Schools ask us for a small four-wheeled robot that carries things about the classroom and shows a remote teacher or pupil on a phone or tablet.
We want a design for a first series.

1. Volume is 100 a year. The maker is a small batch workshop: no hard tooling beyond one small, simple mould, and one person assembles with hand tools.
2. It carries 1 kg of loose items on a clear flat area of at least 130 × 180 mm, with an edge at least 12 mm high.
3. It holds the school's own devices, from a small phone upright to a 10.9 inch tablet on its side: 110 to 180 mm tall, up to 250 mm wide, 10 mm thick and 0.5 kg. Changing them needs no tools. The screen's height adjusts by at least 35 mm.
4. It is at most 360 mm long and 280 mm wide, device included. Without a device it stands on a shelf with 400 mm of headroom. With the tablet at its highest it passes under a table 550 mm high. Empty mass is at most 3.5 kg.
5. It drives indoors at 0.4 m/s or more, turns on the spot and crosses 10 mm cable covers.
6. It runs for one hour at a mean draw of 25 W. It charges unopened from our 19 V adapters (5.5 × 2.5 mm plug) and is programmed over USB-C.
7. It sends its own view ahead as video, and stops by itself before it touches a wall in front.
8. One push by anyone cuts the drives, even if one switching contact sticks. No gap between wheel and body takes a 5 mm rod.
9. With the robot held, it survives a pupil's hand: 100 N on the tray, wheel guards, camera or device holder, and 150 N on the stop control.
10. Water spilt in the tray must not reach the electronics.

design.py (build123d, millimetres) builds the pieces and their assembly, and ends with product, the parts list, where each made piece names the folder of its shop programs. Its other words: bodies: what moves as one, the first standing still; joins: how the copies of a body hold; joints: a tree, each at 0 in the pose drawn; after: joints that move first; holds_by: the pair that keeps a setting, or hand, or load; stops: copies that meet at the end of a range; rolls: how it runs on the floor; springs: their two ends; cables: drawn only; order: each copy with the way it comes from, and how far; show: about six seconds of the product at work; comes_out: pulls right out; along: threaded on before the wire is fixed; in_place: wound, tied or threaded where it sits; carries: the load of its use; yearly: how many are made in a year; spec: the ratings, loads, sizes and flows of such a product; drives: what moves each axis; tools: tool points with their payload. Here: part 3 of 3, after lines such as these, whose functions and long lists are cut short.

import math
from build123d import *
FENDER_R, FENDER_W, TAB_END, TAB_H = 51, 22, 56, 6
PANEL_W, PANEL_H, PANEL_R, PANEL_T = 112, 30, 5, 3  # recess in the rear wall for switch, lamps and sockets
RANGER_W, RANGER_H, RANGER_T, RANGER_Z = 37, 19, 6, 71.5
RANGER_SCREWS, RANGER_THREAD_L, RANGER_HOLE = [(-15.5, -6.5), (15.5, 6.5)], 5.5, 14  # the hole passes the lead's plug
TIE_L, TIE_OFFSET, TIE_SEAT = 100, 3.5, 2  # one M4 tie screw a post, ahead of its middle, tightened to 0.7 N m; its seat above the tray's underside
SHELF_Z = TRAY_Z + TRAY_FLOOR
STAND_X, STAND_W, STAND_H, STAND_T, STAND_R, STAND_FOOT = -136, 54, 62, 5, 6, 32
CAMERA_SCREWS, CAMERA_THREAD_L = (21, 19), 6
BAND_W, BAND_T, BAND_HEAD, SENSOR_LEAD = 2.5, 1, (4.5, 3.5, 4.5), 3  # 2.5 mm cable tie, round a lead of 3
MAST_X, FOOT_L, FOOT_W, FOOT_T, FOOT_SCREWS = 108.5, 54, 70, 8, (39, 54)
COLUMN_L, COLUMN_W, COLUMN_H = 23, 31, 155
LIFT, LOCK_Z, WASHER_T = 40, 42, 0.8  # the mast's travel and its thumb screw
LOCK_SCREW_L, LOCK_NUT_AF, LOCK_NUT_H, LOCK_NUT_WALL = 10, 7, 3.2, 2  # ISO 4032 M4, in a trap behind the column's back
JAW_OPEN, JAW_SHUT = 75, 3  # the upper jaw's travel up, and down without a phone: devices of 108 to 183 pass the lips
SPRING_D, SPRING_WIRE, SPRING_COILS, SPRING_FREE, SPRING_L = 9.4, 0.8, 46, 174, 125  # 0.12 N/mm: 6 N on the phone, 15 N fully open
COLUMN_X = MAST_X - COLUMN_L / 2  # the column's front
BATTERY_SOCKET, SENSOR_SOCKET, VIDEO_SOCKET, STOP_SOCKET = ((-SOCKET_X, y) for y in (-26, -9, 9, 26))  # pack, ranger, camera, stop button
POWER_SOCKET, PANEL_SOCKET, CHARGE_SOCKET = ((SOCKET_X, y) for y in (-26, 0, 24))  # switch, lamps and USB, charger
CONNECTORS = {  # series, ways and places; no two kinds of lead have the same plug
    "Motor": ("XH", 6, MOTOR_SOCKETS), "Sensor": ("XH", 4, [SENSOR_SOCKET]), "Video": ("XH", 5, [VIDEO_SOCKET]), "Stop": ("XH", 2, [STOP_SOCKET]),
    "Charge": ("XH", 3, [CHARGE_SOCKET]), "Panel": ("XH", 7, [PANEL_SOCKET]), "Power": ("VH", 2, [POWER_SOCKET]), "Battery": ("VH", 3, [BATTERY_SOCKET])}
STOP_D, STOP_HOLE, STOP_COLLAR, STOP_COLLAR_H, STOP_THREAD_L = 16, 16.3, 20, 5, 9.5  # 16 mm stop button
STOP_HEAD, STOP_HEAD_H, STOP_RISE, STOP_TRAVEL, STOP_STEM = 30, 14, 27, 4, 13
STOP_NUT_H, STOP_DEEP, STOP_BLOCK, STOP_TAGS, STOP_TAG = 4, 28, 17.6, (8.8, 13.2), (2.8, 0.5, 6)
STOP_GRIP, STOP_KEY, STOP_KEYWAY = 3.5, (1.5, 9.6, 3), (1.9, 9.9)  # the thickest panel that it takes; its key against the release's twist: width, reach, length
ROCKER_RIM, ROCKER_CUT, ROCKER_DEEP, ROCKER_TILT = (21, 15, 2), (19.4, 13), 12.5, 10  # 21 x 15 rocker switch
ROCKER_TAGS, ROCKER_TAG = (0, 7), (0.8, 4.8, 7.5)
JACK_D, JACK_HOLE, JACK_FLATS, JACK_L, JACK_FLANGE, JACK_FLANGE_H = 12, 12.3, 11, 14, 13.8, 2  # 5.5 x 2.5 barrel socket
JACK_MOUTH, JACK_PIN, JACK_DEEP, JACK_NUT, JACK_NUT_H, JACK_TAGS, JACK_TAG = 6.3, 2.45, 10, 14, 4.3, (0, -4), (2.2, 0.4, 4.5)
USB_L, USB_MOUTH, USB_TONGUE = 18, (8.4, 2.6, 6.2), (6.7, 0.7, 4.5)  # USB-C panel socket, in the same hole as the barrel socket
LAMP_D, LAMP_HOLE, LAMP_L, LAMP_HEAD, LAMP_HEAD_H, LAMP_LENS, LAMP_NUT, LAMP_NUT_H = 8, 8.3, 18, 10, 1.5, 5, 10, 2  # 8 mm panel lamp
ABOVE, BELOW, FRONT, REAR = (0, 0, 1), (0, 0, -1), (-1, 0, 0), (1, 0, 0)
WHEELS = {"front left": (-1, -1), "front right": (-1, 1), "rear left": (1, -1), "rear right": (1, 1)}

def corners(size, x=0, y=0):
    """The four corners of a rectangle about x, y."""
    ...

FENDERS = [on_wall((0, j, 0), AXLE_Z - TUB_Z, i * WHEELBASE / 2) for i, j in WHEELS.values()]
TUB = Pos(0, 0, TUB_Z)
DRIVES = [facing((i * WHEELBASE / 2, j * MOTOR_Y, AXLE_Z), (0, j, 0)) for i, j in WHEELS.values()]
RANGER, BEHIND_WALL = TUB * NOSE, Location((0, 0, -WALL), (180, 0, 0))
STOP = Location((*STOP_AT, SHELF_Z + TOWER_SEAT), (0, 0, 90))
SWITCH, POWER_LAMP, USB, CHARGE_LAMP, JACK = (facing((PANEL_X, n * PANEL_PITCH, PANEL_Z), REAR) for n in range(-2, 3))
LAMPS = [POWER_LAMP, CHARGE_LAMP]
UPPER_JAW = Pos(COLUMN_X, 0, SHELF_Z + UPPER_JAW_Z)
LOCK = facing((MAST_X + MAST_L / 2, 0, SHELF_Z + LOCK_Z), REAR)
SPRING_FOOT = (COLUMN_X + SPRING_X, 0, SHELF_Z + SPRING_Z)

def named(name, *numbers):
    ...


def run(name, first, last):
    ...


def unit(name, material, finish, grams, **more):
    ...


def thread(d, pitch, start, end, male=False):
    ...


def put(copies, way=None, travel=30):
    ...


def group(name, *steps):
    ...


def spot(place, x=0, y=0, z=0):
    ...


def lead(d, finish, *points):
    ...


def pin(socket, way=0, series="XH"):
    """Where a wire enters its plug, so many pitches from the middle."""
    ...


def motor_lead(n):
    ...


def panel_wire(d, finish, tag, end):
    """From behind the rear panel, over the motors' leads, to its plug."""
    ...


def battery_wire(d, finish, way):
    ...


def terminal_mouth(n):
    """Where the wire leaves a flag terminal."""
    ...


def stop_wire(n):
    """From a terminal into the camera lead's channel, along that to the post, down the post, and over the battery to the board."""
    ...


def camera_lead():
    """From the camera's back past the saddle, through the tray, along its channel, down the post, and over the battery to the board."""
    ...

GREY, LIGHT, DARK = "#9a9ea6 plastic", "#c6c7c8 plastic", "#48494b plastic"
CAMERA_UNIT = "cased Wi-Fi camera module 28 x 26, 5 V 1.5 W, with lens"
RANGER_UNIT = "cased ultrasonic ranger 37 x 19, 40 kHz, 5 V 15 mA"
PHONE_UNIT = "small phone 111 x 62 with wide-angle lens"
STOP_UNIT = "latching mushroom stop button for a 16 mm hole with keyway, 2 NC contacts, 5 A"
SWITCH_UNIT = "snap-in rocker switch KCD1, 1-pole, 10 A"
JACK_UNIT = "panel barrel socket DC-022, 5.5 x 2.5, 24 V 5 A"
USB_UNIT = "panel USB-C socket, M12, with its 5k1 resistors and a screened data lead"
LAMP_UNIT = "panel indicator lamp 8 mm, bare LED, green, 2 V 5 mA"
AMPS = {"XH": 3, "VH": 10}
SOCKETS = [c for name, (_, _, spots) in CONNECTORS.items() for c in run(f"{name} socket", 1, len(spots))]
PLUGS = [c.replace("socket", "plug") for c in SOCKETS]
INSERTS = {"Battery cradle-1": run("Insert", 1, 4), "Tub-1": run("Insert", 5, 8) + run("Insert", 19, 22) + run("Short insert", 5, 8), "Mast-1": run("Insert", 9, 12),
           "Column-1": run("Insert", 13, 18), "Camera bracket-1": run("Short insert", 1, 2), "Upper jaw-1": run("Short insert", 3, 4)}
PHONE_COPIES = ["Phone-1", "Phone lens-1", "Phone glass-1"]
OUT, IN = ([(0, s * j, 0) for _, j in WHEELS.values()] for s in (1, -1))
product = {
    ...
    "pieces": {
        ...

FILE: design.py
        "Circlip": unit("shaft circlip DIN 471 10 x 1, groove 9.6 x 1.1", "spring steel", "blackened spring steel", 0.4),
        "Spring pin": unit("slotted spring pin ISO 8752 3 x 24, heavy duty, 6.32 kN", "spring steel", "oiled spring steel", 0.8, flexible=True),
        "Tie washer": unit("large washer ISO7093 M4, 12 x 1, zinc steel", "mild steel", "zinc steel", 0.8),
        "Battery": unit("lithium-ion battery pack 3S 18650, 11.1 V 2.6 Ah 10 A, with protection board and 10 k thermistor", "lithium-ion cells", "blue plastic", 160),
        "Ranger": unit(RANGER_UNIT, "ABS", "#0a74d6 plastic", 6, threads=[thread(2, 0.4, (x, y, 0), (x, y, RANGER_THREAD_L)) for x, y in RANGER_SCREWS]),
        "Ranger barrel": unit(RANGER_UNIT, "aluminium", "aluminium", 1.5),
        "Ranger mesh": unit(RANGER_UNIT, "aluminium", "#7c8088 paint", 0.1),
        "Camera": unit(CAMERA_UNIT, "ABS", DARK, 9, threads=[thread(2, 0.4, (x, y, 0), (x, y, CAMERA_THREAD_L)) for x, y in corners(CAMERA_SCREWS)]),
        "Camera lens": unit(CAMERA_UNIT, "aluminium", "aluminium", 2),
        "Camera glass": unit(CAMERA_UNIT, "glass", "#8fa3b3 plastic", 0.1),
        "Phone": unit(PHONE_UNIT, "glass", "#758491 plastic", 105, prop=True),
        "Phone lens": unit(PHONE_UNIT, "aluminium", "aluminium", 3, prop=True),
        "Phone glass": unit(PHONE_UNIT, "glass", DARK, 0.3, prop=True),
        "Stop body": unit(STOP_UNIT, "pa6", "black plastic", 5, threads=[thread(STOP_D, 1, (0, 0, -STOP_THREAD_L), (0, 0, -0.5), True)]),
        "Stop head": unit(STOP_UNIT, "pa6", "red plastic", 6),

        "Stop nut": unit(STOP_UNIT, "pa6", "grey plastic", 1.5, threads=[thread(STOP_D, 1, (0, 0, -STOP_GRIP - STOP_NUT_H), (0, 0, -STOP_GRIP))]),
        "Stop contacts": unit(STOP_UNIT, "pa6", "grey plastic", 5),
        "Power switch": unit(SWITCH_UNIT, "pa66", "black plastic", 3),
        "Power rocker": unit(SWITCH_UNIT, "pa66", "black plastic", 1),
        "Charge jack": unit(JACK_UNIT, "pa6", "black plastic", 2.5, threads=[thread(JACK_D, 1, (0, 0, -JACK_L), (0, 0, 0), True)]),
        "Charge jack nut": unit(JACK_UNIT, "brass", "nickel", 2, threads=[thread(JACK_D, 1, (0, 0, -PANEL_T - JACK_NUT_H), (0, 0, -PANEL_T))]),
        "USB port": unit(USB_UNIT, "pa6", "black plastic", 4, threads=[thread(JACK_D, 1, (0, 0, -USB_L), (0, 0, 0), True)]),
        "USB port nut": unit(USB_UNIT, "brass", "nickel", 1, threads=[thread(JACK_D, 1, (0, 0, -PANEL_T - LAMP_NUT_H), (0, 0, -PANEL_T))]),
        "Lamp bezel": unit(LAMP_UNIT, "brass", "nickel", 4.1, threads=[thread(LAMP_D, 0.75, (0, 0, -LAMP_L), (0, 0, 0), True)]),
        "Lamp lens": unit(LAMP_UNIT, "pc", "green plastic", 0.1),
        "Lamp nut": unit(LAMP_UNIT, "brass", "nickel", 0.6, threads=[thread(LAMP_D, 0.75, (0, 0, -PANEL_T - LAMP_NUT_H), (0, 0, -PANEL_T))]),
        **{f"{name} {half}": unit(f"JST {series} {kind}, {ways}-way, {AMPS[series]} A", "pa66", "white plastic", round(0.04 * ways * AMPS[series], 1))
           for name, (series, ways, _) in CONNECTORS.items() for half, kind in (("socket", "board header"), ("plug", "crimp plug"))},
        "Camera plug": unit("JST PH crimp plug, 4-way, 2 A", "pa66", "white plastic", 0.3),
        "Stop terminal": unit("insulated flag terminal, receptacle for a 2.8 x 0.5 tab", "brass", "red plastic", 0.3),
        "Cable tie": unit("cable tie 2.5 x 100, cut off", "pa66", "black plastic", 0.1, flexible=True),
        "Thumb screw": unit(f"knurled thumb screw M4 x {LOCK_SCREW_L}, with collar, head 16 x 9.5", "stainless steel 303", "stainless steel", 8.5, threads=[thread(4, 0.7, (0, 0, 0), (0, 0, -LOCK_SCREW_L), True)]),
        "Sunk screw": {"bought": "ISO10642 M3x10", "finish": "zinc steel"},
        # The set, motor, bracket and tie screws, and those of the bearing blocks, go in with medium thread locker
        # The wheel screws are bought with a nylon patch (DIN 267-28) and go in dry
        # A torque driver sets the motor screws to 0.45 N m: each then holds 110 N against slip, the motor asks 31, and the short thread strips from 0.75 N m
        **{name: {"bought": size} for name, size in {
            "Tie screw": f"ISO4762 M4x{TIE_L}", "Wheel screw": "ISO7380 M4x12", "Motor screw": "ISO7380 M3x4", "Bracket screw": "ISO4762 M3x8", "Chassis screw": "ISO7380 M3x8",
            "Tray screw": "ISO7380 M3x10", "Jaw screw": "ISO10642 M3x6", "Camera screw": "ISO4762 M2x10", "Ranger screw": "ISO4762 M2x6", "Set screw": "ISO4026 M3x4",
            "Insert": "INSERT M3x6", "Short insert": "INSERT M3x4", "Lock nut": "ISO4032 M4", "Clinch nut": "CLINCH M4", "Standoff": "STANDOFF M3x8", "Lock washer": "ISO7089 M4"}.items()},
    },
    "bodies": {
        "frame": ["Floor-1", "Tub-1"],
        **{f"{name} wheel": [*(f"{p}-{n}" for p in ("Gearmotor shaft", "Hub", "Bearing spacer", "Circlip", "Set screw", "Wheel", "Tyre", "Hub cap", "Wheel screw")), *named("Bearing inner ring", 2 * n - 1, 2 * n)]
           for n, name in enumerate(WHEELS, 1)},
        "column": ["Column-1", *INSERTS["Column-1"], "Lock nut-1", "Spring pin-1", "Back plate-1", *run("Sunk screw", 5, 10), "Jaw pad-1", "Jaw spring-1", *PHONE_COPIES],
        "lock": ["Thumb screw-1", "Lock washer-1"],  # the washer is a plain one, loose on the shank
        "jaw": ["Upper jaw-1", *INSERTS["Upper jaw-1"], "Jaw slider-1", "Spring guide-1", "Jaw buffer-1", "Jaw screw-1", "Jaw screw-2", "Jaw pad-2"],
        "stop head": ["Stop head-1"],
        "rocker": ["Power rocker-1"],
    },
    "joins": [
        *[[c, host, "press"] for host, copies in INSERTS.items() for c in copies],  # knurled, and melted in with a hot tip
        *[[f"Clinch nut-{n}", f"Nut plate-{n}", "press"] for n in range(1, 5)],  # these and the standoffs are clinched: the sheet flows into a groove
        *[[c, "Floor-1", "press"] for c in run("Standoff", 1, 4)],
        *[[f"Bearing {half} ring-{n}", f"{seat}-{(n + 1) // 2}", "press"] for half, seat in (("outer", "Bearing block"), ("inner", "Hub")) for n in range(1, 9)],
        *[[f"Circlip-{n}", f"Hub-{n}", "snap"] for n in range(1, 5)],
        *[[f"Wheel-{n}", f"Hub-{n}", "press"] for n in range(1, 5)],  # on its crush ribs
        ["Spring pin-1", "Column-1", "press"],
        ["Jaw buffer-1", "Spring guide-1", "glue"],  # flexible cyanoacrylate; the joint is only pressed
        ["Lock nut-1", "Column-1", "glue"],  # a drop keeps it in its trap while the screw is out
        *[[f"Tyre-{n}", f"Wheel-{n}", "press"] for n in range(1, 5)],  # stretched over the rim, its rib in the groove
        *[[c, "Main board-1", "solder"] for c in SOCKETS],
        *[[p, s, "press"] for p, s in zip(PLUGS, SOCKETS)],  # pushed in by hand, and held by their contacts and a detent
        ["Camera plug-1", "Camera-1", "press"], *[[c, "Stop contacts-1", "press"] for c in run("Stop terminal", 1, 4)],
        ["Power switch-1", "Tub-1", "snap"],
        ["Cable tie-1", "Camera bracket-1", "tie"],  # it holds by the ratchet in its head
        ["Camera lens-1", "Camera-1", "glue"], ["Camera glass-1", "Camera lens-1", "glue"],  # the camera comes with its lens screwed in and fixed
        *[[f"Lamp lens-{n}", f"Lamp bezel-{n}", "glue"] for n in (1, 2)],  # the lamps come with their diodes potted in
        ["Battery pad-1", "Battery strap-1", "glue"], ["Jaw pad-1", "Back plate-1", "glue"], ["Jaw pad-2", "Upper jaw-1", "glue"],  # self-adhesive
    ],
    "joints": [
        *[{"name": f"{name} wheel", "type": "hinge", "on": "frame", "moves": f"{name} wheel", "at": spot(d), "axis": [0, -1, 0]} for name, d in zip(WHEELS, DRIVES)],
        {"name": "mast lift", "type": "slide", "on": "frame", "moves": "column", "at": [MAST_X, 0, SHELF_Z + LOCK_Z], "axis": [0, 0, 1], "range": [0, LIFT],
         "after": {"mast lock": 180}, "holds_by": ["Lock washer-1", "Mast-1"]},
        {"name": "mast lock", "type": "screw", "on": "column", "moves": "lock", "at": spot(LOCK), "axis": [1, 0, 0], "pitch": 0.7, "range": [0, 11 * 360], "comes_out": True},
        {"name": "jaw", "type": "slide", "on": "column", "moves": "jaw", "at": spot(UPPER_JAW), "axis": [0, 0, 1], "range": [0, JAW_OPEN]},  # empty, it shuts 3 further, until the buffer meets the pin
        {"name": "stop button", "type": "slide", "on": "frame", "moves": "stop head", "at": spot(STOP, z=STOP_RISE), "axis": [0, 0, -1], "range": [0, STOP_TRAVEL]},  # it latches in, and a twist frees it
        {"name": "power switch", "type": "hinge", "on": "frame", "moves": "rocker", "at": spot(SWITCH, z=1), "axis": [0, 0, 1], "range": [0, 2 * ROCKER_TILT]},
    ],
    "stops": [
        {"joint": "mast lift", "at": 0, "between": ["Column-1", "Mast-1"]},
        {"joint": "mast lift", "at": LIFT, "between": ["Thumb screw-1", "Mast-1"]},
        {"joint": "jaw", "at": 0, "between": ["Jaw pad-2", "Phone-1"]},
        {"joint": "jaw", "at": JAW_OPEN, "between": ["Spring guide-1", "Column-1"]},
    ],
    "springs": [{"copy": "Jaw spring-1", "from": ["jaw", list(SPRING_FOOT)], "to": ["column", [*SPRING_FOOT[:2], SPRING_FOOT[2] + SPRING_L]]}],
    # At the wheel, on 11.1 V: rated at 1.4 A, peak at the bridge's limit of 2 A; 0.48 m/s.
    "drives": [{"joint": f"{name} wheel", "by": [f"Gearmotor-{n}", f"Gearmotor shaft-{n}"], "rated": 0.35, "peak": 0.53, "speed": 700, "brake": False} for n, name in enumerate(WHEELS, 1)],
    "rolls": {"along": [-1, 0, 0], "wheels": [[f"{name} wheel", f"Tyre-{n}"] for n, name in enumerate(WHEELS, 1)]},
    "tools": [{"on": "Tray-1", "at": [0, 0, SHELF_Z], "payload_kg": 1}],
    "carries": [{"on": ["Tray-1"], "newtons": 10}],
    # Rails
    #   Pack, 11.1 V (12.6 charged), 9 A at most: battery -> J1 -> 10 A blade fuse F1 -> J2 -> rocker switch, on wires of 1.25 mm2.
    #   Charging, from a 19 V 1.5 A adapter (18 to 24 V): jack -> J4 -> diode -> suppressor D10 and damping capacitor -> charger U8 (1 A, 12.55 V, 0 to 40 C by the pack's thermistor on J1, 4.4 h timer) -> 2 A fuse F2 -> F1.
    #   Motor rail, 11.1 V 8 A: switched rail -> relay K1 (10 A) -> soft-start transistor Q3 (50 A) -> four H-bridges; diode D5 clamps it. K1 closes without current, and Q3
    #   then charges the rail at 2.5 A at most. Q4 holds Q3 on only while K1's coil is fed, so the stop button cuts the drives twice. At rest K1 empties the rail through Q3's diode and 1 ohm.
    #   K1's coil, 11.1 V 30 mA: switched rail -> 0.5 A fuse F3 -> J3 -> both NC contacts of the stop button in series -> coil -> Q1. Q1 is off until the controller
    #   arms it, and Q2 holds it off while the adapter is plugged in.
    #   5 V 3 A: step-down converter U6, turned on by the switched rail through a filtered divider of its own, and fed by that or the adapter through a diode each; ranger, camera and encoders. 3.3 V 0.8 A: regulator U7 on 5 V; controller U1.
    # Loads and inputs
    #   Front left, front right, rear left, rear right motor: DRV8871 U2 to U5, limited to 2 A, J5 to J8 (3 A a pin), one six-core lead each, cut and crimped to a keyed plug.
    #   Their encoders: 5 V, ground and two channels in the same lead, through dividers to the controller.
    #   No mechanical brakes: the bridges short the windings, and with K1 at rest the motors brake into its resistor. No fan.
    #   Ranger: J9, four cores, echo through a divider. Camera: J10, four cores, supply and serial line, a finished lead that comes up the front right post.
    #   Stop button: J3, two wires of 0.25 mm2 up the same post, and a link; the controller senses coil and rail, and waits for a new start after a stop.
    #   Rear panel: J12; USB port for programming, a lamp for state and low battery, a lamp for charging.
    # The leads of ranger, lamps and USB port come with these units; the wires of switch and jack are soldered to their tags and sleeved
    "cables": [
        *[motor_lead(n) for n in range(4)],
        battery_wire(2.4, "red rubber", -1),
        battery_wire(1.5, "white rubber", 0),
        battery_wire(2.4, "black rubber", 1),
        *[panel_wire(2.4, "red rubber", spot(SWITCH, x, 0, -ROCKER_DEEP - ROCKER_TAG[2]), pin(POWER_SOCKET, n - 0.5, "VH")) for n, x in enumerate(ROCKER_TAGS)],
        *[panel_wire(1.5, finish, spot(JACK, 0, y, -JACK_L - JACK_TAG[2]), pin(CHARGE_SOCKET, way)) for y, way, finish in zip(JACK_TAGS, (-1, 1), ("red rubber", "black rubber"))],
        panel_wire(SENSOR_LEAD, "black rubber", spot(USB, z=-USB_L), pin(PANEL_SOCKET)),
        *[panel_wire(1.3, finish, spot(lamp, s * LAMP_D / 5, 0, -LAMP_L), pin(PANEL_SOCKET, way + s / 2))
          for lamp, way in zip(LAMPS, (-2.5, 2.5)) for s, finish in ((-1, "red rubber"), (1, "black rubber"))],
        stop_wire(0),
        stop_wire(1),
        lead(1.3, "orange rubber", (terminal_mouth(0), REAR), (terminal_mouth(2), FRONT)),
        lead(SENSOR_LEAD, "black rubber", (spot(RANGER), REAR), ([-140, 0, RANGER_Z], REAR), ([-20, SENSOR_SOCKET[1], 70], REAR), (pin(SENSOR_SOCKET), BELOW)),
        camera_lead(),
    ],
    "order": [
        put("Floor-1"),
        put(run("Standoff", 1, 4), BELOW, 12),
        *[step for n, (out, back) in enumerate(zip(OUT, IN), 1) for step in (
            group(f"motor {n}",
                  put(f"Motor bracket-{n}"),
                  put([f"Gearmotor-{n}", f"Gearmotor encoder-{n}", f"Gearmotor shaft-{n}"], back, 20),
                  put(named("Motor screw", 2 * n - 1, 2 * n), out, 15)),
            group(f"drive {n}",
                  put(f"Bearing block-{n}"),
                  put([f"Bearing outer ring-{2 * n - 1}", f"Bearing inner ring-{2 * n - 1}"], back, 20),
                  put(f"Bearing spacer-{n}", out, 10),
                  put([f"Bearing outer ring-{2 * n}", f"Bearing inner ring-{2 * n}"], out, 10),
                  put(f"Hub-{n}", out, 25),  # against a sleeve under the first bearing's inner ring
                  put(f"Circlip-{n}", back, 12),
                  put(f"@motor {n}", back, 20),
                  put(f"Set screw-{n}", ABOVE, 15),
                  put(named("Bracket screw", 2 * n - 1, 2 * n), back, 15)),
            put(f"@drive {n}", ABOVE, 40))],
        put(run("Chassis screw", 13, 20), BELOW, 15),
        group("cradle", put("Battery cradle-1"), put(named("Insert", 1, 2), BELOW, 10), put(named("Insert", 3, 4), ABOVE, 10)),
        put("@cradle", ABOVE, 40),
        put(named("Chassis screw", 1, 2), BELOW, 15),
        group("board", put("Main board-1"), put(SOCKETS, ABOVE, 15)),
        put("@board", ABOVE, 40),
        put(run("Chassis screw", 5, 8), ABOVE, 25),
        put("Battery-1", ABOVE, 40),
        group("strap", put("Battery strap-1"), put("Battery pad-1", BELOW, 10)),
        put("@strap", ABOVE, 20),
        put(named("Chassis screw", 3, 4), ABOVE, 15),
        *[group(f"nut plate {n}", put(f"Nut plate-{n}"), put(f"Clinch nut-{n}", BELOW, 10)) for n in range(1, 5)],
        group("tub",
              put("Tub-1"),
              put(run("Insert", 5, 8), ABOVE, 20),
              put(run("Insert", 19, 22) + run("Short insert", 5, 8), BELOW, 80),
              *[put(f"@nut plate {n}", BELOW, 80) for n in range(1, 5)],
              put(run("Chassis screw", 21, 24), BELOW, 80),
              put(["Ranger-1", *named("Ranger barrel", 1, 2), *named("Ranger mesh", 1, 2)], FRONT, 20),
              put(named("Ranger screw", 1, 2), REAR, 15),
              put(["Power switch-1", "Power rocker-1"], REAR, 45),
              put(["Charge jack-1", "USB port-1"], REAR, 45),
              *[put([f"Lamp bezel-{n}", f"Lamp lens-{n}"], REAR, 45) for n in (1, 2)],
              put(["Charge jack nut-1", "USB port nut-1", *named("Lamp nut", 1, 2)], FRONT, 22)),
        put("@tub", ABOVE, 60),
        put(run("Chassis screw", 9, 12), BELOW, 15),
        put(PLUGS, ABOVE, 80),  # each on its finished lead; the free ends of the camera's and the stop's stand up through the deck's window
        put("Hatch-1", ABOVE, 20),
        put(run("Sunk screw", 1, 4), ABOVE, 15),
        *[step for n, out in enumerate(OUT, 1) for step in (
            group(f"wheel {n}", put(f"Wheel-{n}"), put(f"Tyre-{n}", out, 25)),
            put(f"@wheel {n}", out, 30), put(f"Hub cap-{n}", out, 15), put(f"Wheel screw-{n}", out, 20))],
        put(run("Post", 1, 4), ABOVE, 25),  # the front right one goes over those leads
        group("camera",
              put("Camera bracket-1"),
              put(run("Short insert", 1, 2), BELOW, 10),
              put(["Camera-1", "Camera lens-1", "Camera glass-1"], FRONT, 20),
              put(run("Camera screw", 1, 4), REAR, 15)),
        group("mast", put("Mast-1"), put(INSERTS["Mast-1"], BELOW, 12)),
        group("tray",
              put("Tray-1"), put("@camera", ABOVE, 40), put("@mast", ABOVE, 25), put(run("Tray screw", 1, 6), BELOW, 25),
              put(["Stop body-1", "Stop head-1"], ABOVE, 35),
              put("Stop nut-1", BELOW, 40),
              put("Stop contacts-1", BELOW, 40)),
        put("@tray", ABOVE, 30),
        put(run("Tie washer", 1, 4), ABOVE, 25),
        put(run("Tie screw", 1, 4), ABOVE, 125),
        put(run("Stop terminal", 1, 4), BELOW, 12),  # the wires go into their channel from below
        put("Camera plug-1", REAR, 12),  # up through the windows in tray and bracket
        {"put": ["Cable tie-1"], "in_place": "tied"},
        group("jaw", put("Upper jaw-1"), put(INSERTS["Upper jaw-1"], BELOW, 10), put("Jaw slider-1", BELOW, 10), put(named("Jaw screw", 1, 2), BELOW, 10), put("Jaw pad-2", BELOW, 10)),
        group("guide", put("Spring guide-1"), put("Jaw buffer-1", BELOW, 10)),
        group("holder",
              put("Column-1"),
              put(run("Insert", 13, 18), FRONT, 12),
              put("Lock nut-1", (0, -1, 0), 22),
              put("Jaw spring-1", BELOW, 155),
              put("@guide", BELOW, 85),  # it pushes the spring home, in bore and on rod, and stays on its pin
              put("Spring pin-1", (0, -1, 0), 32),
              put("@jaw", FRONT, 20),
              {"put": ["Back plate-1"], "path": [[0, 0, -12], [-30, 0, 0]]},
              put(run("Sunk screw", 5, 10), FRONT, 30),
              put("Jaw pad-1", ABOVE, 10)),
        put("@holder", ABOVE, 95),
        put("Lock washer-1", REAR, 10),
        put("Thumb screw-1", REAR, 20),
        {"put": PHONE_COPIES, "path": [[-3, 0, 0], [0, -80, 0]]},  # from the side, behind the lips, with the jaw lifted off it
    ],
    "show": [
        {"move": {"power switch": 2 * ROCKER_TILT, "jaw": JAW_OPEN}, "seconds": 0.8},
        {"move": {"jaw": 0, "mast lock": 180}, "seconds": 0.7},
        {"move": {"mast lift": LIFT}, "seconds": 0.8},
        {"move": {"mast lock": 0}, "seconds": 0.4},
        {"move": {"roll": 350}, "seconds": 2},
        {"move": {"roll": 0}, "seconds": 2},
        {"move": {"stop button": STOP_TRAVEL}, "seconds": 0.3},
    ],
    "spec": {
        "size": [324, 235, 357], "volts": 11.1, "watts": 25, "run_hours": 1,
        "grams": 2700,
        "loads": [  # a pupil's hand, with the robot held
            {"on": "Tray-1", "newtons": 100, "way": BELOW, "at": [0, 0, SHELF_Z]},
            {"on": "Tub-1", "newtons": 100, "way": BELOW, "at": spot(TUB * FENDERS[0], 0, FENDER_R, FENDER_W / 2)},  # on a fender
            {"on": "Camera bracket-1", "newtons": 100, "way": REAR, "at": [STAND_X, 0, SHELF_Z + STAND_H - 1]},
            {"on": "Column-1", "newtons": 100, "way": FRONT, "at": [COLUMN_X + COLUMN_L, 0, SHELF_Z + FOOT_T + COLUMN_H - 5]},
            {"joint": "jaw", "newtons": 100},
            {"joint": "stop button", "newtons": 150},
        ],
    },
}
